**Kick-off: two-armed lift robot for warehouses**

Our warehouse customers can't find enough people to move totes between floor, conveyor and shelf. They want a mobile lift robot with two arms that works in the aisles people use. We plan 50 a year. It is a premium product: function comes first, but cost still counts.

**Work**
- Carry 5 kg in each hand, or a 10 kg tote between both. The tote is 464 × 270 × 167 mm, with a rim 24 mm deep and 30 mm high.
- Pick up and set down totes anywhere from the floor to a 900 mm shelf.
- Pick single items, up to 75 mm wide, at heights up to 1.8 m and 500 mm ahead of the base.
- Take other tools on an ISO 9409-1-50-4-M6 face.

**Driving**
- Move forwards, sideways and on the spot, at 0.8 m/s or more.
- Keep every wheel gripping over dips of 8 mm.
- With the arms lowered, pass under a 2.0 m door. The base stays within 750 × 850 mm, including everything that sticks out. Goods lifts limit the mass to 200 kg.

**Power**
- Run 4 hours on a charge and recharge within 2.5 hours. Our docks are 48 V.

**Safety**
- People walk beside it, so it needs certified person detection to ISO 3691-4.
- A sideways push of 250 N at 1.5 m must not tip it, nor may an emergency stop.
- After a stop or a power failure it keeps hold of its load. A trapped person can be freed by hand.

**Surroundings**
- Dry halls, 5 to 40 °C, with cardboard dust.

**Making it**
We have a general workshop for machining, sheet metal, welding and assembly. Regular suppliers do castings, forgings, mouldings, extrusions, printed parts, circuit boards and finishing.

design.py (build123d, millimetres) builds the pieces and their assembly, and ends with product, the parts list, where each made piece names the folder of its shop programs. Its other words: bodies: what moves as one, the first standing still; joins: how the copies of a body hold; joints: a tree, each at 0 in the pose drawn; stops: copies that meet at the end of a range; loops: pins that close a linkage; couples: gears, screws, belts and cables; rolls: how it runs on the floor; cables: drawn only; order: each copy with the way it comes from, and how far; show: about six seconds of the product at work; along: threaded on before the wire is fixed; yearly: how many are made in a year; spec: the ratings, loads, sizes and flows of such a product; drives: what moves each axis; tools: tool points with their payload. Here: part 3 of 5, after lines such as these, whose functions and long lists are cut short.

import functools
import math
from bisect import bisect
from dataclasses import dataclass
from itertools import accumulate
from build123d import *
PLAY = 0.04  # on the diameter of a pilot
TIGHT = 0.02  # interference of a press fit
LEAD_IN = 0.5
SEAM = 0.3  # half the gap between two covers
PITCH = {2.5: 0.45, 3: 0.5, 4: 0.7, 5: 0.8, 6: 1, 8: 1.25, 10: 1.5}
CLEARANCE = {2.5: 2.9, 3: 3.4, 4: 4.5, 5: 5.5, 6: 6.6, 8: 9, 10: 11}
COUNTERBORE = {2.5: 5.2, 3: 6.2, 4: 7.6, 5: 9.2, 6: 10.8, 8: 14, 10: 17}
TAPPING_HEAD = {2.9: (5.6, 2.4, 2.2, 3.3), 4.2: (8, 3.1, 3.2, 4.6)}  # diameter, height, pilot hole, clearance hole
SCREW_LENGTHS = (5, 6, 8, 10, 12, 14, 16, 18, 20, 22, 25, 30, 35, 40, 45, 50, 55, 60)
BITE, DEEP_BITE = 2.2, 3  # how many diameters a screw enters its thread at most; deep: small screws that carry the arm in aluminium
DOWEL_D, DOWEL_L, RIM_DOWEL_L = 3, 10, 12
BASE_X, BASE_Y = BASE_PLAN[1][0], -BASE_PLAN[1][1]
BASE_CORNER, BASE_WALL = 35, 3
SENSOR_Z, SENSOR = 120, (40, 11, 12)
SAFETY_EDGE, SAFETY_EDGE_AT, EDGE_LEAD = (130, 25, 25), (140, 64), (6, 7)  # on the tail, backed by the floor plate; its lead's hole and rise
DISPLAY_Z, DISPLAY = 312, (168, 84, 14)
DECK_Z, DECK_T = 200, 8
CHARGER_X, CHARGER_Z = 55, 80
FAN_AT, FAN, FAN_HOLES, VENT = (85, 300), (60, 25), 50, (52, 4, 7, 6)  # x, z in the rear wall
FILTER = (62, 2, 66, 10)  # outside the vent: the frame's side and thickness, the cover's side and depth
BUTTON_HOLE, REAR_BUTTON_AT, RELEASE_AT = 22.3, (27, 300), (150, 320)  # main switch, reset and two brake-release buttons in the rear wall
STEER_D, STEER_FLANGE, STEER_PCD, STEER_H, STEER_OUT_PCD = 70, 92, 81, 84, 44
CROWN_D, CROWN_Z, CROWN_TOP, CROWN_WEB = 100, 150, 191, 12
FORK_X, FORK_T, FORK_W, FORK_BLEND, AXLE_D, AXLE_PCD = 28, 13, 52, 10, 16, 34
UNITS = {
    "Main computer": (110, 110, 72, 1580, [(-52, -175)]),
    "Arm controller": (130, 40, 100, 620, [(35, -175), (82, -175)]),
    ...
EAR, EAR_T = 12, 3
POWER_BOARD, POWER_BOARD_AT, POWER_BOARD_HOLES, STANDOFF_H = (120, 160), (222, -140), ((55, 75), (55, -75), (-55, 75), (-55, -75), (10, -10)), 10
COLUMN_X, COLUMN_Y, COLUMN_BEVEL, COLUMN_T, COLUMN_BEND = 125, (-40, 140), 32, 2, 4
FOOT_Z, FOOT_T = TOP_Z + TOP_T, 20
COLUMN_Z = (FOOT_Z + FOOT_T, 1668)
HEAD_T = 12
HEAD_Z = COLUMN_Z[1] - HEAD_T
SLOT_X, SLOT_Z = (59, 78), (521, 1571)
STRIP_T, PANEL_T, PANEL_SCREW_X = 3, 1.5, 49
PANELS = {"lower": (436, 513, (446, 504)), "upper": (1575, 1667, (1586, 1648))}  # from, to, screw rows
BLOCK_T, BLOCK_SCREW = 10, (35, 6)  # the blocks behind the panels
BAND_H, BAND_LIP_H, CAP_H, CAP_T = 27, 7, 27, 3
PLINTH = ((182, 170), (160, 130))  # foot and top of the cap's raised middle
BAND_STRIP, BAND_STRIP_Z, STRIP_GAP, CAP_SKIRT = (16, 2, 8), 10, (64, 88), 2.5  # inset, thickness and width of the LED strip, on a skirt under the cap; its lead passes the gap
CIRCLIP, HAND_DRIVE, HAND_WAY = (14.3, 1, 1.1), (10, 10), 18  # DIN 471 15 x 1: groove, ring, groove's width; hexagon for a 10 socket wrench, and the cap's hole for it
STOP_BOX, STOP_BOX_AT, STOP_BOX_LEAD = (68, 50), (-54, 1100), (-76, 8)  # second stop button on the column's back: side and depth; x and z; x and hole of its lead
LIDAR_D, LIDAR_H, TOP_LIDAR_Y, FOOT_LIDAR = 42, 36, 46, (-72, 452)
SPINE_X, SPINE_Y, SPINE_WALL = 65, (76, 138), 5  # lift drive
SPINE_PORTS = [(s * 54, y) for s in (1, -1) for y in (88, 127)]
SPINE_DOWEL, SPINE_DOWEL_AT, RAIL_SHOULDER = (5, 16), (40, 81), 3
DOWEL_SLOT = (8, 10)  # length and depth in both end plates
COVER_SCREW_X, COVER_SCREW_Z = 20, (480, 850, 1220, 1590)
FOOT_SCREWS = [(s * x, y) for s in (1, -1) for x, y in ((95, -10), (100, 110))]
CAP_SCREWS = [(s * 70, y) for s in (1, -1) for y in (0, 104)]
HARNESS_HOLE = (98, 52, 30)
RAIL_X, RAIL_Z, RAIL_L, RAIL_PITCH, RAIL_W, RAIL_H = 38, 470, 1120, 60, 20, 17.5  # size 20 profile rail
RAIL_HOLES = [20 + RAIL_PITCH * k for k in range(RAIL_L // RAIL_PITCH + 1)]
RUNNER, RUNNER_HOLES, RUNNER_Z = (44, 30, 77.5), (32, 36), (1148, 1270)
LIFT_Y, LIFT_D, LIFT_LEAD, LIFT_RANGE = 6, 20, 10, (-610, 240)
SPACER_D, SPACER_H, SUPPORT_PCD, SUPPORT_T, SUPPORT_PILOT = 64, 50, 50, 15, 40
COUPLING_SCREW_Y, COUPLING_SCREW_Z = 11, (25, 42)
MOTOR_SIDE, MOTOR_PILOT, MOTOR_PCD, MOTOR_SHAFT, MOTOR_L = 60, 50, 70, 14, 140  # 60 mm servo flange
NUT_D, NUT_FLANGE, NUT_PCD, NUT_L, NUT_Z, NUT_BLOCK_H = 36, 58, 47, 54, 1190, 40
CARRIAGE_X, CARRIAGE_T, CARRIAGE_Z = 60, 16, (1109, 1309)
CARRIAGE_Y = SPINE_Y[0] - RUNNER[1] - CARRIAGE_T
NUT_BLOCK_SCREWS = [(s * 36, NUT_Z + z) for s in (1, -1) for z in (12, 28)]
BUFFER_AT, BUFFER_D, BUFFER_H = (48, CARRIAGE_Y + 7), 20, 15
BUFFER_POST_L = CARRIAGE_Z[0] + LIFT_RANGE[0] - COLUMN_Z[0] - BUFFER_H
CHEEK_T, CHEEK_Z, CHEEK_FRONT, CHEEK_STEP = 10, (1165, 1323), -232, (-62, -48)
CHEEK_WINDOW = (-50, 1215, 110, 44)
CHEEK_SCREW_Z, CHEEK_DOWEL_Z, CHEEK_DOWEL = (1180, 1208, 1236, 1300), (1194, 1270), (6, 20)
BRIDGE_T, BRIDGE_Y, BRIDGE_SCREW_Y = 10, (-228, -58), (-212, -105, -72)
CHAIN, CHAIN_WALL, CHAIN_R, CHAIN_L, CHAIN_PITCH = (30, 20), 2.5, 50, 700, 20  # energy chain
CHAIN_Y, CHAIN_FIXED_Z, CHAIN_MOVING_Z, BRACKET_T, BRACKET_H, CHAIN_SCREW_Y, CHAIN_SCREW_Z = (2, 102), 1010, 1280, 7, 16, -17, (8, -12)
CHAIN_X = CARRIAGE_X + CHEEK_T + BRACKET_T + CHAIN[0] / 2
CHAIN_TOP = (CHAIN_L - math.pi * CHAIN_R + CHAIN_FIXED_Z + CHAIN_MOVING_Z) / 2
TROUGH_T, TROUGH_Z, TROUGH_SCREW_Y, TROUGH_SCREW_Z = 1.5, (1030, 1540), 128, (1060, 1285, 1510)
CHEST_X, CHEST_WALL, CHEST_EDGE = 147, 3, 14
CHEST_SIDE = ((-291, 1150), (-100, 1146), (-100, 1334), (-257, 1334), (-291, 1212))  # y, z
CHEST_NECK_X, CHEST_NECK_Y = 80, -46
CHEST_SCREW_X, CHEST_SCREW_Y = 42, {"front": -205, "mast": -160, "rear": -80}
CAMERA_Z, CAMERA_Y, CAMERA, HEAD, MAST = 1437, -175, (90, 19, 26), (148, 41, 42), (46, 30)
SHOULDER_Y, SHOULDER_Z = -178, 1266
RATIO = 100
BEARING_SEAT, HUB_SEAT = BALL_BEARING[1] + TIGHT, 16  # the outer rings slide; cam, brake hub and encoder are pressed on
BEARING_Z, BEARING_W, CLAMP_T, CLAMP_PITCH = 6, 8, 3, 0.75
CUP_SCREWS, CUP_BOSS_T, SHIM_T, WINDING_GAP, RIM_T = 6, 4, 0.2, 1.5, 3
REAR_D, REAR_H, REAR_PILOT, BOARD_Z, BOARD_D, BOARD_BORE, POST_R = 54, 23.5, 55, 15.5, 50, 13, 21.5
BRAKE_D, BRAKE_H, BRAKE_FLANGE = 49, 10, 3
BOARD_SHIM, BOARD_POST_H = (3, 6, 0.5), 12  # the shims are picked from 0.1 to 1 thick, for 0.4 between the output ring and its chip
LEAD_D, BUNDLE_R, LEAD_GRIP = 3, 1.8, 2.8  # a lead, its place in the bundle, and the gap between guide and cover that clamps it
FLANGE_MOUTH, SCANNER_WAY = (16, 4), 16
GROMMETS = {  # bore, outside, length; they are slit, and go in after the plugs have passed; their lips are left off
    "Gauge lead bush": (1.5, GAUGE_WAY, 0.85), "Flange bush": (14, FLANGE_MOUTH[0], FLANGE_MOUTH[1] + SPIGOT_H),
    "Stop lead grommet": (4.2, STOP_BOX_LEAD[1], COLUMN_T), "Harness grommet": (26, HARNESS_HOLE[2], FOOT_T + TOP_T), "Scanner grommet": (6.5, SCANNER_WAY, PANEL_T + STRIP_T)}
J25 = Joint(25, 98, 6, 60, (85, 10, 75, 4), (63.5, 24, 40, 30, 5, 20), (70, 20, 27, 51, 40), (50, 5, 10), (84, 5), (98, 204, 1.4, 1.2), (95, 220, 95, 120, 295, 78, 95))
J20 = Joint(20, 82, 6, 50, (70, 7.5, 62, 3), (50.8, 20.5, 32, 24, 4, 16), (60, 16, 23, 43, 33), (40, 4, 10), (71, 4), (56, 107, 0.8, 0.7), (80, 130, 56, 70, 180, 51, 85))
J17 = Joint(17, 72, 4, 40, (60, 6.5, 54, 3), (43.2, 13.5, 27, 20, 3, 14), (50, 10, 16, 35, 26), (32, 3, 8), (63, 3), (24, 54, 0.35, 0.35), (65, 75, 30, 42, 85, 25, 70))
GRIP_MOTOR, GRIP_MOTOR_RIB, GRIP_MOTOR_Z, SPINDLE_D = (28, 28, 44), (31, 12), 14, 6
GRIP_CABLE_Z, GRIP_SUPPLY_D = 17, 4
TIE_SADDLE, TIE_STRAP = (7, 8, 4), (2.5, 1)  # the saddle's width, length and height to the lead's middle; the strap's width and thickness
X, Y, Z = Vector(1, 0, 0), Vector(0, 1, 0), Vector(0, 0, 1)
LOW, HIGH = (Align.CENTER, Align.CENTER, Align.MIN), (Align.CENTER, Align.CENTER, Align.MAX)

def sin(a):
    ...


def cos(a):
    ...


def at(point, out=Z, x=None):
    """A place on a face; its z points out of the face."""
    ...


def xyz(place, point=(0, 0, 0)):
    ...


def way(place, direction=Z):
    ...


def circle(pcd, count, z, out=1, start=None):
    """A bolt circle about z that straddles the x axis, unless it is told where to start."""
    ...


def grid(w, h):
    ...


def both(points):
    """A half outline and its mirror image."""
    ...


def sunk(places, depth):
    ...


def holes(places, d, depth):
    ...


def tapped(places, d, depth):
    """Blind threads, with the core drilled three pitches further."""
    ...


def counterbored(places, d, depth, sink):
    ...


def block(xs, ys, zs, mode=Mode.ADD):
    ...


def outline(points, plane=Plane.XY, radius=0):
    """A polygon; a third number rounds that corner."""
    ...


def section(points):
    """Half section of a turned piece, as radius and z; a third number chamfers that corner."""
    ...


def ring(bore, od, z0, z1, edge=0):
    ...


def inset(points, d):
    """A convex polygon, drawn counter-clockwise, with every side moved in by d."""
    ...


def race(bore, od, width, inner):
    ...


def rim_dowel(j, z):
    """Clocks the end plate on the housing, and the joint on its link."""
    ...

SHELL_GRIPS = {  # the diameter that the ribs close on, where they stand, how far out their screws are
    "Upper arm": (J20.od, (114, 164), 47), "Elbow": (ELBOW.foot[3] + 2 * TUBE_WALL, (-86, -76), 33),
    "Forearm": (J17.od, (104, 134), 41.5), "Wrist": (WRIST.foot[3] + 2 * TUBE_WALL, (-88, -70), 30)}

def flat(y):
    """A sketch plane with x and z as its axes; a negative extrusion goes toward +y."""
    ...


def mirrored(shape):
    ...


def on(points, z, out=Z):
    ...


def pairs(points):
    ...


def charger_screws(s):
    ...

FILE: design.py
def make_fan():
    with BuildPart() as fan:
        with BuildSketch():
            RectangleRounded(FAN[0], FAN[0], 4)
            Circle(FAN[0] / 2 - 2, mode=Mode.SUBTRACT)
            Circle(13)
            with PolarLocations(20, 7):
                Rectangle(19, 3, rotation=20)
        extrude(amount=-FAN[1])
        holes(on(grid(FAN_HOLES, FAN_HOLES), 0), TAPPING_HEAD[4.2][2], FAN[1])
    return fan.part


def make_filter_frame():
    """The fan's screws hold it on the outside of the wall."""
    side, t = FILTER[:2]
    with BuildPart() as frame:
        Box(side, side, t, align=LOW)
        Cylinder(28, t, align=LOW, mode=Mode.SUBTRACT)
        holes(on(grid(FAN_HOLES, FAN_HOLES), t), TAPPING_HEAD[4.2][3], t)
    return frame.part


def make_filter_cover():
    """Clips onto the frame, with the foam mat in it; the fan draws its air inward through it."""
    side, t, wide, deep = FILTER
    with BuildPart() as cover:
        Box(wide, wide, deep, align=LOW)
        Box(side + 0.1, side + 0.1, t, align=LOW, mode=Mode.SUBTRACT)
        holes(on(grid(FAN_HOLES, FAN_HOLES), t + 3.4), 9, 3.4)  # for the screws' heads
        with BuildSketch(Plane.XY.offset(deep)):
            with GridLocations(0, VENT[2], 1, VENT[3]):
                SlotOverall(*VENT[:2])
        extrude(amount=-1.5, mode=Mode.SUBTRACT)
    return cover.part


def make_display():
    with BuildPart() as display:
        with BuildSketch():
            RectangleRounded(*DISPLAY[:2], 3)
        extrude(amount=BASE_WALL - 0.8)
        Box(DISPLAY[0] + 16, DISPLAY[1] + 14, DISPLAY[2] - BASE_WALL, align=HIGH)
    return display.part


def make_floor_sensor():
    with BuildPart() as sensor:
        with BuildSketch():
            SlotOverall(*SENSOR[:2])
        extrude(amount=-SENSOR[2])
        holes(on([(-14, 0), (0, 0), (14, 0)], 0), 5, 0.6)
    return sensor.part


def make_stop_button_body():
    with BuildPart() as body:
        revolve(section([(0, -12), (11, -12), (11, 0), (14.5, 0), (14.5, 10, 1), (9, 10), (9, 4), (0, 4)]), Axis.Z)
        with Locations((0, 0, -12)):
            Box(14, 16, 32, align=HIGH)
    return body.part


def make_stop_button_head():
    with BuildPart() as head:
        revolve(outline([(0, 4), (9, 4), (9, 15), (17, 15, 1.5), (17, 29, 7), (0, 29)], Plane.XZ), Axis.Z)
    return head.part


def make_button_nut():
    with BuildPart() as nut:
        revolve(ring(22, 29, -6, 0, 0.5), Axis.Z)
    return nut.part


def make_panel_button():
    with BuildPart() as body:
        revolve(section([(0, -30), (9, -30), (9, -12), (11, -12), (11, 0), (12.5, 0), (12.5, 2, 1), (8.5, 2), (8.5, 1.5), (0, 1.5)]), Axis.Z)
    return body.part


def make_charge_socket():
    """Keyed, with two sleeves that a finger can't reach."""
    with BuildPart() as body:
        add(make_panel_button())
        holes(on([(4, 0), (-4, 0), (0, 5)], 2), 3.5, 14)
    return body.part


def make_safety_edge():
    """A hollow rubber profile along x, with its contact strip in the nose."""
    length, high, deep = SAFETY_EDGE
    with BuildPart() as edge:
        extrude(outline([(-high / 2, 0, 0), (high / 2, 0, 0), (high / 2, deep, 11), (-high / 2, deep, 11)], Plane.YZ), length / 2, both=True)
    return edge.part


def stop_box_screws(y):
    return [at((STOP_BOX_AT[0], y, STOP_BOX_AT[1] + s * (STOP_BOX[0] + EAR) / 2), Y) for s in (1, -1)]


def stop_box_face():
    return at((STOP_BOX_AT[0], COLUMN_Y[1] + STOP_BOX[1], STOP_BOX_AT[1]), Y, X)


def make_rear_stop_box():
    side, deep = STOP_BOX
    with BuildPart() as box:
        with BuildSketch():
            RectangleRounded(side, side, 6)
        extrude(amount=-deep)
        with Locations((0, 0, -deep)):
            Box(24, side + 2 * EAR, EAR_T, align=LOW)
        holes(on([(0, s * (side + EAR) / 2) for s in (1, -1)], EAR_T - deep), CLEARANCE[4], EAR_T)
        revolve(section([(0, 0), (14.5, 0), (14.5, 10, 1), (9, 10), (9, 4), (0, 4)]), Axis.Z)
    return box.part


def make_stop_button_ring():
    with BuildPart() as disc:
        revolve(ring(BUTTON_HOLE, 50, 0, 1), Axis.Z)
    return disc.part


# ======== Column, drawn in the robot's own frame
def column_points():
    (y0, y1), x, c = COLUMN_Y, COLUMN_X, COLUMN_BEVEL
    return both([(x - c, y0), (x, y0 + c), (x, y1 - c), (x - c, y1)])


def column_plan(d, z, radius=COLUMN_BEND + COLUMN_T):
    return outline(inset(column_points(), d), Plane.XY.offset(z), max(radius - d, 2))


def cover_screws(s, y):
    return [at((s * COVER_SCREW_X, y, z), Y) for z in COVER_SCREW_Z]


@functools.cache
def make_column_cover_left():
    with BuildPart() as cover:
        extrude(column_plan(0, COLUMN_Z[0]), COLUMN_Z[1] - COLUMN_Z[0])
        extrude(column_plan(COLUMN_T, COLUMN_Z[0]), COLUMN_Z[1] - COLUMN_Z[0], mode=Mode.SUBTRACT)
        block((-200, SEAM), (-100, 200), (0, 2000), Mode.SUBTRACT)
        block((0, SLOT_X[0] + 2 * SEAM), (-100, 0), (0, 2000), Mode.SUBTRACT)
        block((0, SLOT_X[1]), (-100, 0), SLOT_Z, Mode.SUBTRACT)
        holes(cover_screws(1, COLUMN_Y[1]), CLEARANCE[4], COLUMN_T)
    return cover.part


def make_column_cover_right():
    with BuildPart() as cover:
        add(mirrored(make_column_cover_left()))
        holes(stop_box_screws(COLUMN_Y[1]), CLEARANCE[4], COLUMN_T)
        holes([at((STOP_BOX_LEAD[0], COLUMN_Y[1], STOP_BOX_AT[1]), Y)], STOP_BOX_LEAD[1], COLUMN_T)
    return cover.part


FACE_Y = COLUMN_Y[0] + COLUMN_T  # the front of the two blocks


def panel_screws(which, y):
    return [at((s * PANEL_SCREW_X, y, z), -Y) for z in PANELS[which][2] for s in (1, -1)]


def make_centre_strip():
    with BuildPart() as strip:
        block((-SLOT_X[0], SLOT_X[0]), (FACE_Y - STRIP_T, FACE_Y), COLUMN_Z)
        holes(panel_screws("lower", FACE_Y - STRIP_T) + panel_screws("upper", FACE_Y - STRIP_T), CLEARANCE[4], STRIP_T)
        holes([lidar_cable(FACE_Y - STRIP_T)], SCANNER_WAY, STRIP_T)
    return strip.part


def lidar_cable(y):
    return at((0, y, FOOT_LIDAR[1] + 9), -Y)


def panel(which):
    face = FACE_Y - STRIP_T - PANEL_T
    with BuildPart() as plate:
        block((-SLOT_X[0] - 3, SLOT_X[0] + 3), (face, face + PANEL_T), PANELS[which][:2])
        fillet(plate.edges().filter_by(Axis.Y), 2)
        holes(panel_screws(which, face), CLEARANCE[4], PANEL_T)
        if which == "lower":
            holes([lidar_cable(face)], SCANNER_WAY, PANEL_T)
    return plate.part


def make_lower_panel():
    return panel("lower")


def make_upper_panel():
    return panel("upper")


def block_screws(z, out):
    return on(pairs([(BLOCK_SCREW[0], FACE_Y + BLOCK_SCREW[1])]), z, out)

def strip_block(which, zs, z, out):
    with BuildPart() as part:
        block((-SLOT_X[1], SLOT_X[1]), (FACE_Y, FACE_Y + BLOCK_T), zs)
        holes(panel_screws(which, FACE_Y), 4, BLOCK_T)
        tapped(block_screws(z, out), 4, 12)
        if which == "lower":
            holes([lidar_cable(FACE_Y)], SCANNER_WAY, BLOCK_T)
    return part.part


def make_lower_block():
    return strip_block("lower", (COLUMN_Z[0], PANELS["lower"][1]), COLUMN_Z[0], -Z)


def make_upper_block():
    return strip_block("upper", (PANELS["upper"][0], HEAD_Z), HEAD_Z, Z)


def lift_axis(places):
    return [Pos(0, LIFT_Y) * p for p in places]


def spine_dowels(z, out=Z):
    return on(pairs([SPINE_DOWEL_AT]), z, out)


def dowel_seats(z, out, t):
    """A hole locates the plate on one of the spine's dowels; a slot clocks it on the other, whatever their distance."""
    (x, y), width, (length, depth) = SPINE_DOWEL_AT, SPINE_DOWEL[0] + TIGHT, DOWEL_SLOT
    holes([at((x, y, z), out)], width, t)
    with BuildSketch(Plane(origin=(-x, y, z), x_dir=X, z_dir=out)) as slot:
        SlotOverall(length, width + TIGHT)
    extrude(slot.sketch, -depth, mode=Mode.SUBTRACT)


def make_foot_plate():
    top = COLUMN_Z[0]
    with BuildPart() as plate:
        extrude(column_plan(-6, FOOT_Z), FOOT_T)
        holes(lift_axis([at((0, 0, top))]), SUPPORT_PILOT, FOOT_T)
        dowel_seats(top, Z, FOOT_T)
        holes(lift_axis([at((0, 0, FOOT_Z), -Z)]), MOTOR_PILOT, 4)
        tapped(lift_axis(circle(MOTOR_PCD, 4, FOOT_Z, -1)), 5, 12)
        tapped(lift_axis(circle(SUPPORT_PCD, 4, top)), 5, 12)
        counterbored(on(SPINE_PORTS, FOOT_Z, -Z), 8, FOOT_T, 9)
        counterbored(block_screws(FOOT_Z, -Z), 4, FOOT_T, 6)
        counterbored(on(pairs([BUFFER_AT]), FOOT_Z, -Z), 6, FOOT_T, 7)
        counterbored(on(FOOT_SCREWS, top), 8, FOOT_T, 3)
        holes(on(pairs([HARNESS_HOLE[:2]]), top), HARNESS_HOLE[2], FOOT_T)
    return plate.part


TOP_BEARING = (15, 32, 9)
TOP_BEARING_SEAT, TOP_BEARING_Z = TOP_BEARING[1] + TIGHT, HEAD_Z + 1.5  # the outer ring slides in a through bore: 1.5 each way, where 15 K asks for 0.2


def make_head_plate():
    top = COLUMN_Z[1]
    with BuildPart() as plate:
        extrude(column_plan(COLUMN_T + 0.3, HEAD_Z), HEAD_T)
        holes(lift_axis([at((0, 0, top))]), TOP_BEARING_SEAT, HEAD_T)
        holes(on(SPINE_PORTS, top), CLEARANCE[8], HEAD_T)
        dowel_seats(HEAD_Z, -Z, HEAD_T)
        counterbored(block_screws(top, Z), 4, HEAD_T, 6)
        holes(on(pairs([BUFFER_AT]), top), CLEARANCE[6], HEAD_T)
        holes(on(CAP_SCREWS, top), 4, HEAD_T)
        holes(on([(-HARNESS_HOLE[0], HARNESS_HOLE[1])], top), SCANNER_WAY, HEAD_T)
    return plate.part


def spine_section(stock=0):
    """Outline and voids of the extrusion: a box with a middle rib, solid corners for the end screws and a thick face for the rails, whose seats and shoulders are milled."""
    (y0, y1), w, edge = SPINE_Y, SPINE_WALL, RAIL_X - RAIL_W / 2 + stock
    void = [(2, y0 + 10), (44, y0 + 10), (44, y0 + 21), (SPINE_X - w, y0 + 21), (SPINE_X - w, y1 - 20), (44, y1 - 20), (44, y1 - w - 1), (2, y1 - w - 1)]
    return both([(edge, y0 - RAIL_SHOULDER), (edge, y0 - stock), (SPINE_X, y0 - stock), (SPINE_X, y1)]), [void, [(-x, y) for x, y in void[::-1]]]


def rail_screws(s, y):
    return [at((s * RAIL_X, y, RAIL_Z + z), -Y) for z in RAIL_HOLES]


def chain_screws(x, moving):
    return [at((x, CHAIN_Y[not moving] + CHAIN_SCREW_Y, (CHAIN_MOVING_Z if moving else CHAIN_FIXED_Z) + z), X) for z in CHAIN_SCREW_Z]


def trough_screws(x):
    return [at((x, TROUGH_SCREW_Y, z), X) for z in TROUGH_SCREW_Z]


def make_spine():
    shape, voids = spine_section()
    seats, drill, reamed = spine_dowels(COLUMN_Z[0], -Z) + spine_dowels(HEAD_Z), SPINE_DOWEL[0] - 0.2, SPINE_DOWEL[1] / 2 + 2
    with BuildPart() as spine:
        extrude(outline(shape, Plane.XY.offset(COLUMN_Z[0])), HEAD_Z - COLUMN_Z[0])
        for void in voids:
            extrude(outline(void, Plane.XY.offset(COLUMN_Z[0])), HEAD_Z - COLUMN_Z[0], mode=Mode.SUBTRACT)
        tapped(on(SPINE_PORTS, COLUMN_Z[0], -Z) + on(SPINE_PORTS, HEAD_Z), 8, 24)
        holes(rail_screws(1, SPINE_Y[0]) + rail_screws(-1, SPINE_Y[0]), 5, 10)
        holes(cover_screws(1, SPINE_Y[1]) + cover_screws(-1, SPINE_Y[1]), 4, SPINE_WALL + 1)
        holes(seats, SPINE_DOWEL[0] - TIGHT, reamed)
        holes(seats, drill, reamed + 0.7)
        with Locations(*(p * Pos(0, 0, -reamed - 0.7) for p in seats)):
            Cone(0, drill / 2, 0.3 * drill, align=HIGH, mode=Mode.SUBTRACT)
        tapped(chain_screws(SPINE_X, False), 4, 10)
        tapped(trough_screws(SPINE_X), 4, 8)
        tapped(stop_box_screws(SPINE_Y[1]), 4, 10)
    return spine.part


def make_rail():
    """Along z, with its seat on y = 0."""
    half = RAIL_W / 2
    with BuildPart() as rail:
        extrude(outline(both([(half, 0), (half, -6), (half - 2.5, -8), (half - 2.5, -11), (half, -13), (half, -RAIL_H)])), RAIL_L)
        places = [at((0, -RAIL_H, z), -Y) for z in RAIL_HOLES]
        holes(places, 6, RAIL_H)
        holes(places, 9.5, 8.5)
    return rail.part


def runner_screws(y):
    return [at((x, y, z), -Y) for x, z in grid(*RUNNER_HOLES)]


def make_runner():
    half, (w, high, length) = RAIL_W / 2 + 0.03, RUNNER
    with BuildPart() as runner:
        block((-w / 2, w / 2), (-high, -4.6), (-length / 2, length / 2))
        extrude(outline(both([(half, 0), (half, -6.03), (half - 2.5, -8.03), (half - 2.5, -10.97), (half, -12.97), (half, -RAIL_H - 0.03)])), length, both=True, mode=Mode.SUBTRACT)
        holes(runner_screws(-high), 5, 8)
    return runner.part


SUPPORT_Z = COLUMN_Z[0] + SPACER_H
THREAD_Z = SUPPORT_Z + SUPPORT_T + 5


def make_ball_screw():
    """Its top end has a groove for the bearing's circlip, and a hexagon by which a wrench winds the lift against its brake: 3 N m, 10 mm a turn."""
    end, groove, (flats, high) = SUPPORT_Z - 36, TOP_BEARING_Z + TOP_BEARING[2], HAND_DRIVE
    with BuildPart() as screw:
        revolve(section([(0, end), (6, end, LEAD_IN), (6, end + 16), (7.5, end + 16), (7.5, THREAD_Z), (LIFT_D / 2, THREAD_Z), (LIFT_D / 2, TOP_BEARING_Z), (7.5, TOP_BEARING_Z), (7.5, groove + 3, LEAD_IN), (0, groove + 3)]), Axis.Z)
        revolve(ring(CIRCLIP[0], LIFT_D, groove, groove + CIRCLIP[2]), Axis.Z, mode=Mode.SUBTRACT)
        with BuildSketch(Plane.XY.offset(groove + 3)):
            RegularPolygon(flats / 2, 6, major_radius=False)
        extrude(amount=high)
    return screw.part


def make_circlip():
    r = CIRCLIP[0] / 2
    with BuildPart() as clip:
        with BuildSketch():
            with Locations((0, 0.4)):
                Circle(r + 1.8)
            with Locations(*pairs([(3.3, -8.3)])):
                Circle(1.8)
                Circle(0.85, mode=Mode.SUBTRACT)
            Circle(r, mode=Mode.SUBTRACT)
            Rectangle(3.3, 2 * r, align=(Align.CENTER, Align.MAX), mode=Mode.SUBTRACT)
        extrude(amount=CIRCLIP[1])
    return clip.part


def nut_screws(z, out):
    return [at((NUT_PCD / 2 * cos(a), NUT_PCD / 2 * sin(a), z), out) for a in (30, 150, 210, 330)]


def make_ball_nut():
    with BuildPart() as nut:
        revolve(section([(LIFT_D / 2 + 0.05, -10), (NUT_FLANGE / 2, -10), (NUT_FLANGE / 2, 0), ((NUT_D - PLAY) / 2, 0), ((NUT_D - PLAY) / 2, NUT_L - 10, 0.8), (LIFT_D / 2 + 0.05, NUT_L - 10)]), Axis.Z)
        block((-40, 40), (-22, 22), (-20, 60), Mode.INTERSECT)
        holes(nut_screws(0, Z), CLEARANCE[5], 10)
    return nut.part


def make_screw_support():
    with BuildPart() as support:
        revolve(section([(10.05, -12), (19.98, -12, LEAD_IN), (19.98, 0), (31, 0), (31, SUPPORT_T), (10.05, SUPPORT_T), (10.05, 8), (14.05, 8), (14.05, -4), (10.05, -4)]), Axis.Z)
        counterbored(circle(SUPPORT_PCD, 4, SUPPORT_T), 5, SUPPORT_T, 6)
    return support.part


def make_screw_support_sleeve():
    with BuildPart() as sleeve:
        revolve(section([(7.5, -19), (12, -19), (12, -12.5), (10, -12.5), (10, -3.95), (14, -3.95), (14, 7.95), (10, 7.95), (10, SUPPORT_T + 5), (7.5, SUPPORT_T + 5)]), Axis.Z)
    return sleeve.part


def make_support_spacer():
    seat, spigot = SUPPORT_PILOT / 2, (SUPPORT_PILOT - PLAY) / 2
    with BuildPart() as spacer:
        revolve(section([(seat - 2.5, -3, 0.3), (spigot, -3, LEAD_IN), (spigot, 0), (SPACER_D / 2, 0, LEAD_IN), (SPACER_D / 2, SPACER_H, LEAD_IN), (seat, SPACER_H, LEAD_IN), (seat, SPACER_H - 20), (seat - 2.5, SPACER_H - 20)]), Axis.Z)
        holes(circle(SUPPORT_PCD, 4, SPACER_H), CLEARANCE[5], SPACER_H)
        holes([at((SPACER_D / 2, COUPLING_SCREW_Y, COUPLING_SCREW_Z[0] - FOOT_T), X)], 6, SPACER_D / 2)  # for the key
    return spacer.part


def coupling_clamps(x):
    return [at((x, COUPLING_SCREW_Y, z), X) for z in COUPLING_SCREW_Z]


def make_shaft_coupling():
    with BuildPart() as coupling:
        revolve(section([(MOTOR_SHAFT / 2, 16), (16, 16, 1), (16, 49, 1), (6, 49), (6, 34), (3, 34), (3, 30), (MOTOR_SHAFT / 2, 30)]), Axis.Z)
        for zs in ((16, 30), (34, 49)):
            block((-0.5, 0.5), (0, 20), zs, Mode.SUBTRACT)
        holes(coupling_clamps(16), COUNTERBORE[3], 12)
        holes(coupling_clamps(4), CLEARANCE[3], 4)
        holes(coupling_clamps(0), 3, 16)
    return coupling.part


def make_lift_motor():
    with BuildPart() as motor:
        with BuildSketch():
            RectangleRounded(MOTOR_SIDE, MOTOR_SIDE, 5)
        extrude(amount=-MOTOR_L)
        Cylinder((MOTOR_PILOT - PLAY) / 2, 3, align=LOW)
        holes(circle(MOTOR_PCD, 4, 0), CLEARANCE[5], 8)
        holes(circle(MOTOR_PCD + 4, 4, -8), 15, MOTOR_L)
        holes([at((0, 0, 3))], MOTOR_SHAFT + PLAY, 40)
    return motor.part


def make_lift_motor_shaft():
    with BuildPart() as shaft:
        revolve(ring(0, MOTOR_SHAFT, -37, 30, LEAD_IN), Axis.Z)
    return shaft.part


def make_top_bearing_inner():
    return race(*TOP_BEARING, True)


def make_top_bearing_outer():
    return race(*TOP_BEARING, False)


def make_buffer_post():
    with BuildPart() as post:
        revolve(ring(0, 16, 0, BUFFER_POST_L, LEAD_IN), Axis.Z)
        tapped([at((0, 0, 0), -Z), at((0, 0, BUFFER_POST_L))], 6, 16)
    return post.part


def make_buffer():
    with BuildPart() as buffer:
        revolve(section([(0, -12), (3, -12), (3, 0), (BUFFER_D / 2, 0), (BUFFER_D / 2, BUFFER_H, 1), (0, BUFFER_H)]), Axis.Z)
    return buffer.part


def make_light_band():
    with BuildPart() as band:
        extrude(column_plan(3, COLUMN_Z[1]), BAND_H)
        extrude(column_plan(1, COLUMN_Z[1] + BAND_H), -BAND_LIP_H)
        extrude(column_plan(6, COLUMN_Z[1], 15), BAND_H, mode=Mode.SUBTRACT)
    return band.part


CAP_Z = COLUMN_Z[1] + BAND_H


def lidar_screws(y, z):
    return on([(s * 13, y) for s in (1, -1)], z, -Z)


def plinth(wall):
    """Foot and top of the cap's raised middle; with a wall, of the room inside."""
    return [outline(both([(w / 2 - wall, sum(COLUMN_Y) / 2 + s * (d / 2 - wall)) for s in (-1, 1)]), Plane.XY.offset(z - wall), 8 - wall) for (w, d), z in zip(PLINTH, (CAP_Z + CAP_T, CAP_Z + CAP_H))]


def strip_plan(d, z):
    return column_plan(BAND_STRIP[0] + d, z, 2 * BAND_STRIP[0])


def make_column_cap():
    top, hem = CAP_Z + CAP_H, COLUMN_Z[1] + BAND_STRIP_Z - 1
    with BuildPart() as cap:
        extrude(column_plan(2, CAP_Z), CAP_T)
        loft(plinth(0), ruled=True)
        loft(plinth(CAP_T), ruled=True, mode=Mode.SUBTRACT)
        with BuildPart():  # the skirt that carries the LED strip
            extrude(strip_plan(BAND_STRIP[1], hem), CAP_Z + 2 - hem)
            extrude(strip_plan(BAND_STRIP[1] + CAP_SKIRT, hem), CAP_Z + 2 - hem, mode=Mode.SUBTRACT)
            block((-COLUMN_X, 0), STRIP_GAP, (hem, hem + BAND_STRIP[2] + 2), Mode.SUBTRACT)
        with Locations(*on(CAP_SCREWS, COLUMN_Z[1])):
            Cylinder(6.5, BAND_H + CAP_H - 2, align=LOW)
        with Locations((0, LIFT_Y, top - 2)):  # leads the wrench to the screw's hexagon
            Cylinder(HAND_WAY / 2 + 2, CAP_H + 8, align=HIGH)
        holes([at((0, LIFT_Y, top))], HAND_WAY, BAND_H + CAP_H)
        counterbored(on(CAP_SCREWS, top), 4, 60, BAND_H + CAP_H - 5)
        holes(lidar_screws(TOP_LIDAR_Y, top - CAP_T), CLEARANCE[3], CAP_T)
        holes([at((0, TOP_LIDAR_Y, top))], SCANNER_WAY, CAP_T)
    return cap.part


def make_band_led_strip():
    """Shines outward through the band, all round; its two ends lie on the -x side."""
    z = COLUMN_Z[1] + BAND_STRIP_Z
    with BuildPart() as strip:
        extrude(strip_plan(0, z), BAND_STRIP[2])
        extrude(strip_plan(BAND_STRIP[1], z), BAND_STRIP[2], mode=Mode.SUBTRACT)
        block((-COLUMN_X, 0), STRIP_GAP, (z, z + BAND_STRIP[2]), Mode.SUBTRACT)
    return strip.part


def make_hand_drive_plug():
    r = HAND_WAY / 2
    with BuildPart() as bung:
        revolve(section([(0, -5), (r + 0.1, -5, 1), (r + 0.1, 0), (r + 2.5, 0), (r + 2.5, 1.5, 1), (0, 1.5)]), Axis.Z)
    return bung.part


def make_lidar():
    """A flanged foot, the scanning head, and a lid on two thin posts."""
    r = LIDAR_D / 2
    with BuildPart() as lidar:
        revolve(section([(0, 0), (r + 4, 0), (r + 4, 2), (r + 1, 2), (r, 14), (r - 6, 14), (r - 6, LIDAR_H - 5), (r, LIDAR_H - 5), (r, LIDAR_H, 1), (0, LIDAR_H)]), Axis.Z)
        with Locations(*on(pairs([((r - 2) * cos(40), (r - 2) * sin(40))]), 14)):
            Cylinder(1.5, LIDAR_H - 18, align=LOW)
        holes(lidar_screws(0, 0), 3, 8)
    return lidar.part


def make_lidar_shelf():
    (y, z), back = FOOT_LIDAR, FACE_Y - STRIP_T - PANEL_T
    with BuildPart() as shelf:
        extrude(outline([(-30, back, 0), (-30, y - 27, 8), (30, y - 27, 8), (30, back, 0)], Plane.XY.offset(z)), -16)
        with Locations((0, y, z - 4)):
            Box(44, 40, 12, align=HIGH, mode=Mode.SUBTRACT)
        holes(lidar_screws(y, z - 4), CLEARANCE[3], 4)
    return shelf.part


# ======== Carriage and chest
def cheek_screws(x, s=1, levels=CHEEK_SCREW_Z):
    return [at((s * x, CARRIAGE_Y + CARRIAGE_T / 2, z), X * s) for z in levels]


def bridge_screws(x, s=1, levels=(CHEEK_Z[0] + BRIDGE_T / 2, CHEEK_Z[1] - BRIDGE_T / 2)):
    return [at((s * x, y, z), X * s) for z in levels for y in BRIDGE_SCREW_Y[1:]]


def nut_block_screws(y):
    return [at((x, y, z), Y) for x, z in NUT_BLOCK_SCREWS]


def make_carriage_plate():
    with BuildPart() as plate:
        block((-CARRIAGE_X, CARRIAGE_X), (CARRIAGE_Y, CARRIAGE_Y + CARRIAGE_T), CARRIAGE_Z)
        counterbored([Pos(s * RAIL_X, 0, z) * p for s in (1, -1) for z in RUNNER_Z for p in runner_screws(CARRIAGE_Y)], 5, CARRIAGE_T, 6)
        holes(nut_block_screws(CARRIAGE_Y + CARRIAGE_T), 6, CARRIAGE_T)
        tapped(cheek_screws(CARRIAGE_X) + cheek_screws(CARRIAGE_X, -1), 6, 14)
        holes([p for s in (1, -1) for p in cheek_screws(CARRIAGE_X, s, CHEEK_DOWEL_Z)], CHEEK_DOWEL[0] - TIGHT, CHEEK_DOWEL[1] - CHEEK_T + 2)
    return plate.part


NUT_BLOCK_FRONT = LIFT_Y - 25


def make_nut_block():
    with BuildPart() as part:
        block((-46, 46), (NUT_BLOCK_FRONT, CARRIAGE_Y), (NUT_Z, NUT_Z + NUT_BLOCK_H))
        holes(lift_axis([at((0, 0, NUT_Z), -Z)]), NUT_D, NUT_BLOCK_H)
        tapped(lift_axis(nut_screws(NUT_Z, -Z)), 5, 12)
        holes(nut_block_screws(CARRIAGE_Y), CLEARANCE[6], CARRIAGE_Y - NUT_BLOCK_FRONT)
    return part.part


def shoulder_seat(s=1):
    """The face of a cheek that carries J1, in that joint's directions."""
    return Plane(origin=(s * (CARRIAGE_X + CHEEK_T), SHOULDER_Y, SHOULDER_Z), x_dir=Y, z_dir=-X * s)


def make_cheek():
    (z0, z1), rear = CHEEK_Z, CARRIAGE_Y + CARRIAGE_T
    with BuildPart() as cheek:
        # It is stepped down where it passes the column's slot, which leaves the buffers their whole stroke
        extrude(outline([(CHEEK_FRONT, z0), (rear, z0), (rear, CARRIAGE_Z[1]), (CHEEK_STEP[1], CARRIAGE_Z[1], 10), (CHEEK_STEP[0], z1), (CHEEK_FRONT, z1)], Plane.YZ.offset(CARRIAGE_X), 6), CHEEK_T)
        seat = Location(shoulder_seat())
        holes([seat * Pos(0, 0, CHEEK_T)], REAR_PILOT, CHEEK_T)
        holes([seat * p for p in circle(J25.rim[0], J25.count, CHEEK_T)], CLEARANCE[5], CHEEK_T)
        holes([seat * Rot(0, 0, turn) * rim_dowel(J25, CHEEK_T)[0] for turn in (0, -720 / J25.count)], DOWEL_D + PLAY, CHEEK_T)  # one for each side of the robot
        holes(cheek_screws(CARRIAGE_X + CHEEK_T), CLEARANCE[6], CHEEK_T)
        holes(cheek_screws(CARRIAGE_X + CHEEK_T, 1, CHEEK_DOWEL_Z), CHEEK_DOWEL[0] + PLAY, CHEEK_T)
        holes(bridge_screws(CARRIAGE_X + CHEEK_T), CLEARANCE[5], CHEEK_T)
        holes(chain_screws(CARRIAGE_X + CHEEK_T, True), 4, CHEEK_T)
        with BuildSketch(Plane.YZ.offset(CARRIAGE_X)):  # the harness lies in this window on its way through the slot
            with Locations(CHEEK_WINDOW[:2]):
                RectangleRounded(*CHEEK_WINDOW[2:], 10)
        extrude(amount=CHEEK_T, mode=Mode.SUBTRACT)
    return cheek.part


def make_bridge():
    with BuildPart() as bridge:
        block((-CARRIAGE_X, CARRIAGE_X), BRIDGE_Y, (-BRIDGE_T / 2, BRIDGE_T / 2))
        with BuildSketch():
            with Locations((0, sum(BRIDGE_Y) / 2)):
                RectangleRounded(62, 110, 10)
        extrude(amount=BRIDGE_T, both=True, mode=Mode.SUBTRACT)
        tapped(bridge_screws(CARRIAGE_X, 1, [0]) + bridge_screws(CARRIAGE_X, -1, [0]), 5, 12)
        holes(on(pairs([(CHEST_SCREW_X, y) for y in CHEST_SCREW_Y.values()]), BRIDGE_T / 2), 4, BRIDGE_T)
    return bridge.part


def chain_section(plane):
    with BuildSketch(plane) as links:
        Rectangle(*CHAIN)
        Rectangle(CHAIN[0] - 2 * CHAIN_WALL, CHAIN[1] - 2 * CHAIN_WALL, mode=Mode.SUBTRACT)
    return links.sketch


def make_chain_bracket():
    """End bracket of the energy chain; it clips round the last link, and the cables are tied to its foot."""
    (wide, deep), back = CHAIN, -CHAIN[0] / 2
    with BuildPart() as bracket:
        with BuildSketch():
            Rectangle(wide + 4, deep + 4)
            Rectangle(wide, deep, mode=Mode.SUBTRACT)
        extrude(amount=BRACKET_H)
        block((back - BRACKET_T, back), (CHAIN_SCREW_Y - 7, deep / 2), (CHAIN_SCREW_Z[1] - 8, BRACKET_H))
        holes([at((back, CHAIN_SCREW_Y, z), X) for z in CHAIN_SCREW_Z], CLEARANCE[4], BRACKET_T)
    return bracket.part


def make_chain_spacer():
    """Brings the fixed bracket into the plane of the moving one."""
    face = CARRIAGE_X + CHEEK_T
    with BuildPart() as spacer:
        with BuildSketch(Plane.YZ.offset(SPINE_X)):
            with Locations((CHAIN_Y[1] + CHAIN_SCREW_Y / 2, CHAIN_FIXED_Z + sum(CHAIN_SCREW_Z) / 2)):
                RectangleRounded(34, 38, 2)
        extrude(amount=face - SPINE_X)
        holes(chain_screws(face, False), CLEARANCE[5], face - SPINE_X)
    return spacer.part


def make_energy_chain():
    ends, middle, top = (CHAIN_MOVING_Z, CHAIN_FIXED_Z), sum(CHAIN_Y) / 2, CHAIN_TOP
    with BuildPart() as chain:
        revolve(chain_section(Plane((CHAIN_X, CHAIN_Y[1], top))), Axis((0, middle, top), X), 180)
        for y, z in zip(CHAIN_Y, ends):
            extrude(chain_section(Plane((CHAIN_X, y, z))), top - z)
            with Locations(*((CHAIN_X, y + math.copysign(CHAIN[1] / 2, middle - y), k) for k in range(z + CHAIN_PITCH, int(top), CHAIN_PITCH))):
                Box(CHAIN[0], CHAIN[1], 3, mode=Mode.SUBTRACT)
    return chain.part


def trough_line():
    """The middle of the trough's sheet: flange on the spine, back behind the chain, lip beside it."""
    x0, x1, y = SPINE_X + TROUGH_T / 2, CHAIN_X + (CHAIN[0] + TROUGH_T) / 2 + 1, CHAIN_Y[1] + (CHAIN[1] + TROUGH_T) / 2 + 1
    return [(x0, SPINE_Y[1] - 2), (x0, y), (x1, y), (x1, CHAIN_Y[1] - CHAIN[1] / 2)]


def make_chain_trough():
    ((x0, y0), _, (x1, y1), (_, y2)), t = trough_line(), TROUGH_T
    with BuildPart() as trough:
        extrude(outline([(x0 - t / 2, y0), (x0 - t / 2, y1 - t / 2, 2 * t), (x1 - t / 2, y1 - t / 2, t), (x1 - t / 2, y2), (x1 + t / 2, y2), (x1 + t / 2, y1 + t / 2, 2 * t), (x0 + t / 2, y1 + t / 2, t), (x0 + t / 2, y0)],
                        Plane.XY.offset(TROUGH_Z[0])), TROUGH_Z[1] - TROUGH_Z[0])
        holes(trough_screws(SPINE_X + t), CLEARANCE[4], t)
    return trough.part


@functools.cache
def chest_body(wall):
    (_, z0), (rear, z1) = CHEST_SIDE[1:3]
    with BuildPart() as body:
        extrude(outline(inset(CHEST_SIDE, wall), Plane.YZ), CHEST_X - wall, both=True)
        fillet(body.edges(), CHEST_EDGE - wall)
        with BuildSketch(flat(rear - 30)):
            with Locations((0, (z0 + z1) / 2 + 1)):
                RectangleRounded(2 * (CHEST_NECK_X - wall), z1 - z0 - 6 - 2 * wall, 8 - wall)
        extrude(amount=rear - 30 - CHEST_NECK_Y - wall)
    return body.part


def chest_screws(row, top):
    return [at((s * CHEST_SCREW_X, CHEST_SCREW_Y[row], CHEEK_Z[1] + 5 if top else CHEEK_Z[0] - 5), Z if top else -Z) for s in (1, -1)]


def chest_shell(ys, zs, screws):
    with BuildPart() as room:
        add(chest_body(CHEST_WALL))
        holes(sunk(screws, -25), 13, 30)
    with BuildPart() as shell:
        add(chest_body(0))
        add(room.part, mode=Mode.SUBTRACT)
        block((-200, 200), ys, zs, Mode.INTERSECT)
        holes([at((200, SHOULDER_Y, SHOULDER_Z), X)], J25.od + 2, 400)
        holes(screws, CLEARANCE[4], 5)
        holes(sunk(screws, -25), 8.5, 25)
    return shell.part


def make_chest_front():
    return chest_shell((-400, SHOULDER_Y - SEAM), (1000, 1400), chest_screws("front", True) + chest_screws("front", False))


def mast_screws(z):
    return on(pairs([(15, CAMERA_Y + HEAD[2] / 2)]), z, -Z)


def make_chest_top():
    with BuildPart() as shell:
        add(chest_shell((SHOULDER_Y + SEAM, 0), (SHOULDER_Z + SEAM, 1400), chest_screws("mast", True) + chest_screws("rear", True)))
        holes(mast_screws(CHEST_SIDE[2][1] - CHEST_WALL), TAPPING_HEAD[4.2][3], CHEST_WALL)
        holes([at((0, CAMERA_Y + HEAD[2] / 2, CHEST_SIDE[2][1]))], 12, CHEST_WALL)
    return shell.part


def make_chest_bottom():
    return chest_shell((SHOULDER_Y + SEAM, 0), (1000, SHOULDER_Z - SEAM), chest_screws("rear", False))


def camera_screws(y):
    return [at((s * 22.5, y, CAMERA_Z), Y) for s in (1, -1)]


def make_camera_head():
    (w, high, deep), foot = HEAD, CHEST_SIDE[2][1]
    with BuildPart() as head:
        with BuildSketch(flat(CAMERA_Y)):
            with Locations((0, CAMERA_Z)):
                RectangleRounded(w, high, 16)
        extrude(amount=-deep)
        fillet(head.edges().group_by(Axis.Y)[0] + head.edges().group_by(Axis.Y)[-1], 6)
        with BuildSketch(Plane.XY.offset(foot)):
            with Locations((0, CAMERA_Y + deep / 2)):
                RectangleRounded(MAST[0], MAST[1] - 1, 9)
        extrude(amount=CAMERA_Z - foot)
        with BuildSketch(flat(CAMERA_Y)):
            with Locations((0, CAMERA_Z)):
                SlotOverall(CAMERA[0] + 0.6, CAMERA[1] + 0.6)
        extrude(amount=-CAMERA[2], mode=Mode.SUBTRACT)
        holes([at((0, CAMERA_Y + deep / 2, CAMERA_Z))], 12, CAMERA_Z - foot)
        holes([at((s * w / 2, CAMERA_Y + deep / 2, CAMERA_Z), X * s) for s in (1, -1)], 17, 20)
        holes(mast_screws(foot), TAPPING_HEAD[4.2][2], 13)
        counterbored(camera_screws(CAMERA_Y + deep), 3, deep, deep - CAMERA[2] - 4)
    return head.part


def make_depth_camera():
    with BuildPart() as camera:
        with BuildSketch():
            SlotOverall(*CAMERA[:2])
        extrude(amount=-CAMERA[2])
        holes(on([(-30, 0), (-8, 0), (20, 0), (33, 0)], 0), 8, 0.8)
        holes(on([(22.5, 0), (-22.5, 0)], -CAMERA[2], -Z), 3, 6)
    return camera.part


# ======== Parts list
PIECES, PLACES, BODIES = {}, {}, {"base": []}
JOINS, AXES, COUPLES, LOOPS, STOPS, DRIVES, CABLES, TOOLS, WHEEL_LIST = [], [], [], [], [], [], [], [], []
ALU, STRONG_ALU, STEEL = "aluminium 6061-T6", "aluminium 7075-T6", "mild steel S235"
WHITE, BLACK, ANODISED, NATURAL, FRAME = "white paint", "#1b1b1d paint", "black anodised", "aluminium", "dark grey paint"


def made(material, finish, *names):
    for name in names:
        PIECES[name] = {"folder": name.lower().replace(" ", "_"), "material": material, "finish": finish}


def bought(name, what, material, finish, grams, *threads):
    PIECES[name] = {"bought": what, "material": material, "finish": finish, "grams": grams, **({"threads": sum(threads, [])} if threads else {})}


def thread(places, d, depth, male=False, fine=1.5):
    return [{"male": male, "d": d, "pitch": PITCH.get(d, fine), "from": xyz(p), "to": xyz(p, (0, 0, -depth))} for p in places]


for J in (J25, J20, J17):
    made(ALU, NATURAL if J is J25 else ANODISED, f"Bearing cap {J.size}")
    made(ALU, ANODISED, f"Motor housing {J.size}", f"End plate {J.size}")
    made(ALU, NATURAL if J is J17 else ANODISED, f"Gear housing {J.size}")
    made(STRONG_ALU, NATURAL, f"Output flange {J.size}")
    made("steel C45", "bright steel", f"Motor shaft {J.size}", f"Clamp ring {J.size}")
    made("stainless steel 304", "stainless steel", f"Cable tube {J.size}")
    PIECES[f"Output flange {J.size}"]["threads"] = thread([at((0, 0, J.seat_z))], J.bearing, CLAMP_T, True, CLAMP_PITCH)
    PIECES[f"Clamp ring {J.size}"]["threads"] = thread([at((0, 0, CLAMP_T))], J.bearing, CLAMP_T, False, CLAMP_PITCH)
    BRAKE = f"spring-applied friction disc brake {BRAKE_D} x {BRAKE_H}, bore {HUB_SEAT} H6, 48 V 10 W, 2.5 W to hold, {J.torque[3]} N m, for emergency stops from 3000 rpm"
    BEARING = f"crossed roller bearing {J.bearing} x {J.bearing_od} x {BEARING_W}, slim, sealed"
    REDUCER = f"strain wave reducer, high-torque hollow cup component set {J.size}, {RATIO} to 1, bore {HUB_SEAT} H6, with dowel holes, peak {J.torque[1]} N m"
    MOTOR = f"frameless torque motor {J.motor[0]} x {J.motor[1]}, bore {J.motor[4]}, 48 V, {J.torque[2]} N m"
    bought(f"Output bearing outer {J.size}", BEARING, "bearing steel", "bright steel", round(J.grams[0] * 0.55))
    bought(f"Output bearing inner {J.size}", BEARING, "bearing steel", "bright steel", round(J.grams[0] * 0.45))
    bought(f"Circular spline {J.size}", REDUCER, "cast iron", "grey steel", J.grams[1])
    bought(f"Flexspline {J.size}", REDUCER, "alloy steel", "bright steel", J.grams[2])
    bought(f"Wave generator {J.size}", REDUCER, "bearing steel", "bright steel", J.grams[3])
    bought(f"Stator {J.size}", MOTOR, "electrical steel", "copper", J.grams[4])
    bought(f"Rotor {J.size}", MOTOR, "steel", "grey steel", J.grams[5])
    bought(f"Brake {J.size}", BRAKE, "steel", "blackened steel", J.grams[6])
    bought(f"Brake disc {J.size}", BRAKE, "steel", "bright steel", 10)
    bought(f"Friction shim {J.size}", f"diamond-coated friction shim {J.cup[2]} x {SHIM_T} for flexspline {J.size}", "steel", "grey steel", round((J.cup[2] ** 2 - J.cup[5] ** 2) / 900, 1))
    bought(f"Output seal {J.size}", f"lip seal {J.flange_d} x {J.flange_d + 7} x 4", "rubber NBR", "black rubber", 3)
    bought(f"Torque gauge {J.size}", f"strain gauge ring, full bridge, for flexspline {J.size}", "polyimide", "orange plastic", 1)

for NAME, WHAT, MATERIAL, FINISH, GRAMS in (
    ("Ball bearing inner", "ball bearing 6803-2RS, 17 x 26 x 5", "bearing steel", "bright steel", 3), ("Ball bearing outer", "ball bearing 6803-2RS, 17 x 26 x 5", "bearing steel", "bright steel", 5),
    ("Top bearing inner", "ball bearing 6002-2RS, 15 x 32 x 9", "bearing steel", "bright steel", 12), ("Top bearing outer", "ball bearing 6002-2RS, 15 x 32 x 9", "bearing steel", "bright steel", 18),
    ("Wave spring", "wave spring for a 26 bearing bore, 30 N at 1 high", "spring steel", "blackened steel", 0.3), ("Motor lead bush", "slit cable grommet for a 13 x 5.6 slot", "silicone", "black rubber", 0.2),
    ("Tube bush", "plain bearing bush 12 x 13 x 10, bore 11.99 when fitted, dry running to 5 m/s", "PEEK", "black plastic", 0.3), ("Tube seal", "V-ring seal V-12A", "rubber NBR", "black rubber", 0.4),
    *((f"Thrust bearing {side} washer", "thrust ball bearing F6-12M, 6 x 12 x 4.5, 1.8 kN", "bearing steel", "bright steel", 1) for side in ("shaft", "housing")),
    ("Motor encoder ring", "magnetic encoder ring 35.6, bore 16 H6, 20 axial poles like the rotor, 0.65 T, on a steel carrier", "steel", "dark grey plastic", 8),
    ("Output encoder ring", "magnetic nonius encoder ring 29, bore 11, 32 and 31 pole pairs, on a steel carrier", "steel", "dark grey plastic", 5),
    *((f"{name} lead tie", f"cable tie {TIE_STRAP[0]} with bonded saddle, for a {d} mm lead", "PA6", "black plastic", 0.3) for name, d in (("Supply", GRIP_SUPPLY_D), ("Bus", LEAD_D))),
    ("Status lamp", "LED lamp 5 mm blue, 3 V 10 mA", "PC", "#8fb4ff plastic", 0.1),
    ("LED strip", "LED strip 40 x 8, white, 24 V 0.5 W", "PC", "white plastic", 1.5), ("Brush strip", "brush strip, self-adhesive, 17 x 3", "PA6", "black plastic", 40),
    ("Tyre", "hub servo motor 48 V 250 W, 17 N m, wheel 140 x 46, encoder and 5 N m parking brake", "polyurethane", "#7a563a rubber", 260),
    ("Hub motor rotor", "hub servo motor 48 V 250 W, 17 N m, wheel 140 x 46, encoder and 5 N m parking brake", "aluminium", "black paint", 1300),
    ("Ball nut", f"ball screw and nut {LIFT_D} x {LIFT_LEAD}, thread 1200 long, 11 kN, ends machined", "bearing steel", "grey steel", 380),
    ("Ball screw", f"ball screw and nut {LIFT_D} x {LIFT_LEAD}, thread 1200 long, 11 kN, ends machined", "bearing steel", "bright steel", 2750),
    ("Screw support", "flanged fixed bearing unit, bore 15, paired angular contact bearings and lock nut", "steel", "blackened steel", 330),
    ("Screw support sleeve", "flanged fixed bearing unit, bore 15, paired angular contact bearings and lock nut", "bearing steel", "bright steel", 70),
    ("Lift motor", "servo motor 48 V 600 W, 1.9 N m, 60 mm flange, 2 N m brake and absolute encoder", "aluminium", "black paint", 1800),
    ("Lift motor shaft", "servo motor 48 V 600 W, 1.9 N m, 60 mm flange, 2 N m brake and absolute encoder", "steel", "bright steel", 90),
    ("Rail", f"profile rail and two carriages 20, standard, {RAIL_L} long, 17.8 kN", "bearing steel", "bright steel", 2450),
    ("Chain bracket", f"energy chain 15 x 25, R{CHAIN_R}, {CHAIN_L} long, with end brackets", "PA6", "black plastic", 8), ("Energy chain", f"energy chain 15 x 25, R{CHAIN_R}, {CHAIN_L} long, with end brackets", "PA6", "black plastic", 190),
    ("Fan", "fan 60 x 25, 24 V 2 W", "PBT", "black plastic", 55), *((f"Filter {part}", "fan filter 60 with clip-on cover and foam mat", "PBT", "black plastic", grams) for part, grams in (("frame", 6), ("cover", 14))), ("Display", "touch display 7 inch, 12 V 4 W", "glass", "#26262a plastic", 260),
    ("Band LED strip", "flexible LED strip 650 x 8, self-adhesive, 24 V 3 W", "silicone", "white plastic", 13), ("Hand drive plug", "blanking grommet for an 18 hole", "rubber EPDM", "black rubber", 2),
    ("Pivot bush", "flanged wrapped bush 16 x 18 x 17, PTFE on steel, ISO 3547", "steel", "grey steel", 9), ("Safety edge", "pressure-sensitive safety edge 130 x 25 x 25, self-adhesive, 8.2 kohm, 24 V", "rubber EPDM", "black rubber", 55),
    ("Rear stop box", "emergency stop button in a box 68 x 68, twist release, 2 NC", "PC", "#f0b020 plastic", 150), ("Rear stop head", "emergency stop button in a box 68 x 68, twist release, 2 NC", "PA6", "red plastic", 12),
    ("Floor sensor", "time-of-flight obstacle sensor 12 V 1 W", "PC", "black plastic", 8),
    ("Stop button head", "emergency stop button 22 mm, twist release, 2 NC", "PA6", "red plastic", 12), ("Stop button ring", "yellow legend ring 50 for a stop button", "PC", "#f0b020 plastic", 2),
):
    bought(NAME, WHAT, MATERIAL, FINISH, GRAMS)
for NAME, (BORE, OD, LENGTH) in GROMMETS.items():
    bought(NAME, f"cable grommet, bore {BORE}, for a {OD} hole", "silicone", "black rubber", round((OD ** 2 - BORE ** 2) * LENGTH / 1100, 3))
bought("Shaft coupling", "clamping bellows coupling 32 x 33, bores 12 and 14, 5 N m", "aluminium", "aluminium", 55, thread(coupling_clamps(-0.5), 3, 10))
bought("Stop button body", PIECES["Stop button head"]["bought"], "PA6", "#e06020 plastic", 35, thread([at((0, 0, -1))], 22, 11, True))
bought("Stop button nut", PIECES["Stop button head"]["bought"], "PA6", "grey plastic", 4, thread([at((0, 0, 0))], 22, 6))
for NAME, WHAT in (("Main switch", "latching push button 22 mm, flush, 60 V 2 A"), ("Reset button", "push button 22 mm, flush, 1 NO, 24 V"), ("Release button", "hold-to-run push button 22 mm, flush, 1 NO, 60 V 5 A"),
                   ("Charge socket", "touch-proof charging socket 22 mm, two poles, keyed, 60 V 20 A")):
    bought(NAME, WHAT, "stainless steel", "stainless steel", 28, thread([at((0, 0, -1))], 22, 11, True))
    bought(NAME + " nut", WHAT, "PA6", "grey plastic", 4, thread([at((0, 0, 0))], 22, 6))
bought("Hub motor stator", PIECES["Tyre"]["bought"], "steel", "grey steel", 1500, thread(circle(AXLE_PCD, 4, FORK_X), 5, 11))
STEERING = "hollow steering actuator 48 V 100 W, planetary 36 to 1, 18 N m, crossed roller output bearing, absolute encoder"
bought("Steering actuator", STEERING, "aluminium", "black paint", 1150, thread(circle(STEER_PCD, 4, 0), 5, 8))
bought("Steering output", STEERING, "steel", "bright steel", 350, thread(circle(STEER_OUT_PCD, 6, CROWN_TOP - DECK_Z, -1), 5, 12))
GRIP_SERVO = "brushless gear motor 28 x 44 x 28, 48 V 30 W, 0.4 N m, encoder and CAN driver, with lead screw M6"
bought("Gripper motor", GRIP_SERVO, "aluminium", "black paint", 120)
bought("Gripper spindle", GRIP_SERVO, "stainless steel", "bright steel", 15, thread([at((0, 0, GRIP_MOTOR[1] + 43))], SPINDLE_D, 35, True))
bought("Runner", PIECES["Rail"]["bought"], "bearing steel", "grey steel", 300, thread(runner_screws(-RUNNER[1]), 5, 8))
bought("Buffer", "rubber buffer 20 x 15, 70 Shore A, stud M6", "rubber NR", "black rubber", 14, thread([at((0, 0, 0))], 6, 12, True))
bought("Battery", "lithium iron phosphate battery 48 V 30 Ah with protection board, thermistors, 60 A fuse, switch input, wake on charge, handle and mounting foot", "steel", "#24486e paint", 15500)
bought("Charging contact", "docking contact block 60 V 30 A", "PA6", "copper", 70, thread(on([(x - CHARGER_X, y - BASE_Y) for x, y in charger_screws(1)], 0, -Z), 4, 10))
bought("Standoff", "hexagon standoff M3 x 10, male and female", "brass", "brass", 2, thread([at((0, 0, 0))], 3, 6, True), thread([at((0, 0, STANDOFF_H))], 3, 7))
bought("Board standoff", "hexagon standoff M2.5 x 12, male and female", "brass", "brass", 1.6, thread([at((0, 0, 0))], 2.5, 8, True), thread([at((0, 0, BOARD_POST_H))], 2.5, 7))
bought("Board shim", "shim ring DIN 988 3 x 6 x 0.5, from a set of 0.1 to 1", "steel", "bright steel", 0.08)
PIECES["Wave spring"]["flexible"] = True
bought("Circlip", "circlip DIN 471 15 x 1", "spring steel", "blackened steel", 0.7)
PIECES["Circlip"]["flexible"] = True
bought("Lidar", "laser scanner 360 degrees, powered over Ethernet, 2 W, two guard-field outputs", "PC", "black plastic", 60, thread(lidar_screws(0, 0), 3, 8))
bought("Depth camera", "stereo depth camera, USB 5 V 3 W", "aluminium", "black plastic", 70, thread(on([(22.5, 0), (-22.5, 0)], -CAMERA[2], -Z), 3, 6))
bought("Tote", "stacking tote 464 x 270 x 167", "PP", "#2f7fd0 plastic", 1000)
PIECES["Tote"]["prop"] = True
for NAME, WHAT in zip(UNITS, ("embedded computer 12 V 60 W with inertial unit and WLAN", "CAN FD motion controller for one arm, 24 V 15 W", "two-axis servo drive 48 V 20 A with safe torque off",
                              "servo drive 48 V 40 A with brake output and safe torque off", "DC converter 48 V to 24 V 15 A", "DC converter 48 V to 12 V 12 A", "configurable safety relay 24 V, six two-channel inputs, instant and 1.5 s delayed outputs, feedback loop",
                              "DC contactor 48 V 100 A, coil 24 V, mirror contact", "precharge relay with 5 ohm 50 W resistor and voltage monitor, 48 V",
                              "Ethernet switch, six ports, three with power, 24 V 10 W", "brake resistor with chopper 5 ohm 100 W, with thermal switch that cuts it off at 120 C",
                              "reserve battery 48 V 5 A, 10 Wh, lithium iron phosphate, with charger and blocking diode")):
    bought(NAME, WHAT, "aluminium", "aluminium" if "Converter" in NAME or "resistor" in NAME else "grey paint", UNITS[NAME][3])
made("FR4", "green plastic", "Driver board", "Power board")
made(STRONG_ALU, ANODISED, "Elbow neck", "Elbow bone", "Wrist neck", "Wrist bone", "Gripper frame", "Gripper crank", "Gripper finger")
made(STRONG_ALU, NATURAL, "Shoulder neck", "Shoulder bone", "Gripper idler", "Tool flange")
made(ALU, ANODISED, "Upper arm tube", "Forearm tube", "Gripper coupling", "Carriage plate", "Nut block", "Cheek", "Bridge", "Lower block", "Upper block", "Support spacer", "Buffer post", "Foot plate", "Head plate",
     "Rocker", "Rocker spacer", "Pivot block")
made("aluminium 6063-T6", ANODISED, "Spine")
made("aluminium 6063-T6", NATURAL, "Stop bracket")
made("phosphor bronze", "bronze", "Gripper slider")
made("rubber NBR", "black rubber", "Finger pad")
made(ALU, WHITE, "Wheel crown", "Wheel leg")
made("aluminium 5052-H32", WHITE, "Column cover left", "Column cover right", "Centre strip", "Lower panel", "Upper panel")
made("aluminium 5052-H32", NATURAL, "Chain trough", "Chain spacer")
made("aluminium 5052-H32", BLACK, "Front panel", "Side wall left", "Side wall right")
made(STEEL, FRAME, "Floor plate", "Web plate", "Middle deck", "Frame post", "Top deck")
made("PA12", WHITE, *(f"{part} {half} shell" for part in SHELL_GRIPS for half in ("outer", "inner")), "Shoulder cowl", "Wrist cap", "Wrist hub cap", "Chest front", "Chest top", "Chest bottom", "Camera head", "Lidar shelf", "Front skirt",
     *(f"{part} skirt {side}" for part in ("Corner", "Rear") for side in ("left", "right")))
made("PA12", BLACK, "Joint cover", "Wrist cuff", "Gripper cover", "Column cap", "Scanner stand", "Front hood", *(f"{part} hood {side}" for part in ("Corner", "Rear") for side in ("left", "right")))
made("PA12", "white plastic", "Lead guide")
made("resin", "#b9b9bd plastic", "Corner lamp left", "Corner lamp right")
made("acrylic", "#cfcdd2 plastic", "Light band")  # opal, unpainted


# ======== Assembly; machine screws are set with medium threadlocker, and those in the arms are class 12.9
def put(name, place=Location(), body="base"):
    PLACES.setdefault(name, []).append(place)
    BODIES.setdefault(body, []).append(copy := f"{name}-{len(PLACES[name])}")
    return copy


def step(copies, direction=None, travel=0, aside=None):
    """Comes from that direction; where something stands in line, it first comes in from aside."""
    entry = {"put": [copies] if isinstance(copies, str) else copies}
    if aside:
        return {**entry, "path": [[v * travel for v in direction], list(aside)]}
    return {**entry, "from": list(direction), "travel": travel} if travel else entry


def group(name, steps, direction, travel, aside=None):
    return [{"group": name, "steps": steps}, step("@" + name, direction, travel, aside)]


def join(kind, a, *others):
    JOINS.extend([a, b, kind] for b in others)


def screws(d, places, grip, depth, body="base", head="Screw", lift=0, aside=None, bite=BITE):
    """The longest screws that stay clear of the thread's end; depth is the thread's. They come down a well as deep as lift, or in from aside."""
    length = grip if head == "Tapping screw" else max(n for n in (*SCREW_LENGTHS, 70) if n <= grip + min(depth, bite * d) + 1e-6)
    size = f"{'' if head == 'Tapping screw' else 'M'}{d}x{length}"
    PIECES[f"{head} {size}"] = {"bought": {"Screw": "ISO4762 ", "Bright screw": "ISO4762 ", "Button screw": "ISO7380 ", "Countersunk screw": "ISO10642 ", "Tapping screw": "TAPPING "}[head] + size,
                                **({"finish": "zinc steel"} if head == "Bright screw" else {})}
    return step([put(f"{head} {size}", p, body) for p in places], way(places[0]), length + 1 + lift, aside)


def tapping(d, length, places, body="base", lift=0):
    return screws(d, places, length, 0, body, "Tapping screw", lift)


def pin(d, length, place, body):
    PIECES[f"Pin {d}x{length}"] = {"bought": f"ISO2338 {d}x{length}"}
    return put(f"Pin {d}x{length}", place, body)


def within(frame, places):
    return [frame * p for p in places]


def hinge(name, on_body, frame, span=None, sign=1, moves=None):
    AXES.append({"name": name, "type": "hinge", "on": on_body, "moves": moves or name, "at": xyz(frame), "axis": way(frame, Z * sign), **({"range": list(span)} if span else {})})


def cable(d, colour, *points):
    """Points as body, frame, place in that frame and, if it matters, the direction there."""
    CABLES.append({"d": d, "finish": colour + " rubber", "through": [[body, xyz(frame, p), *(way(frame, v) for v in rest)] for body, frame, p, *rest in points]})
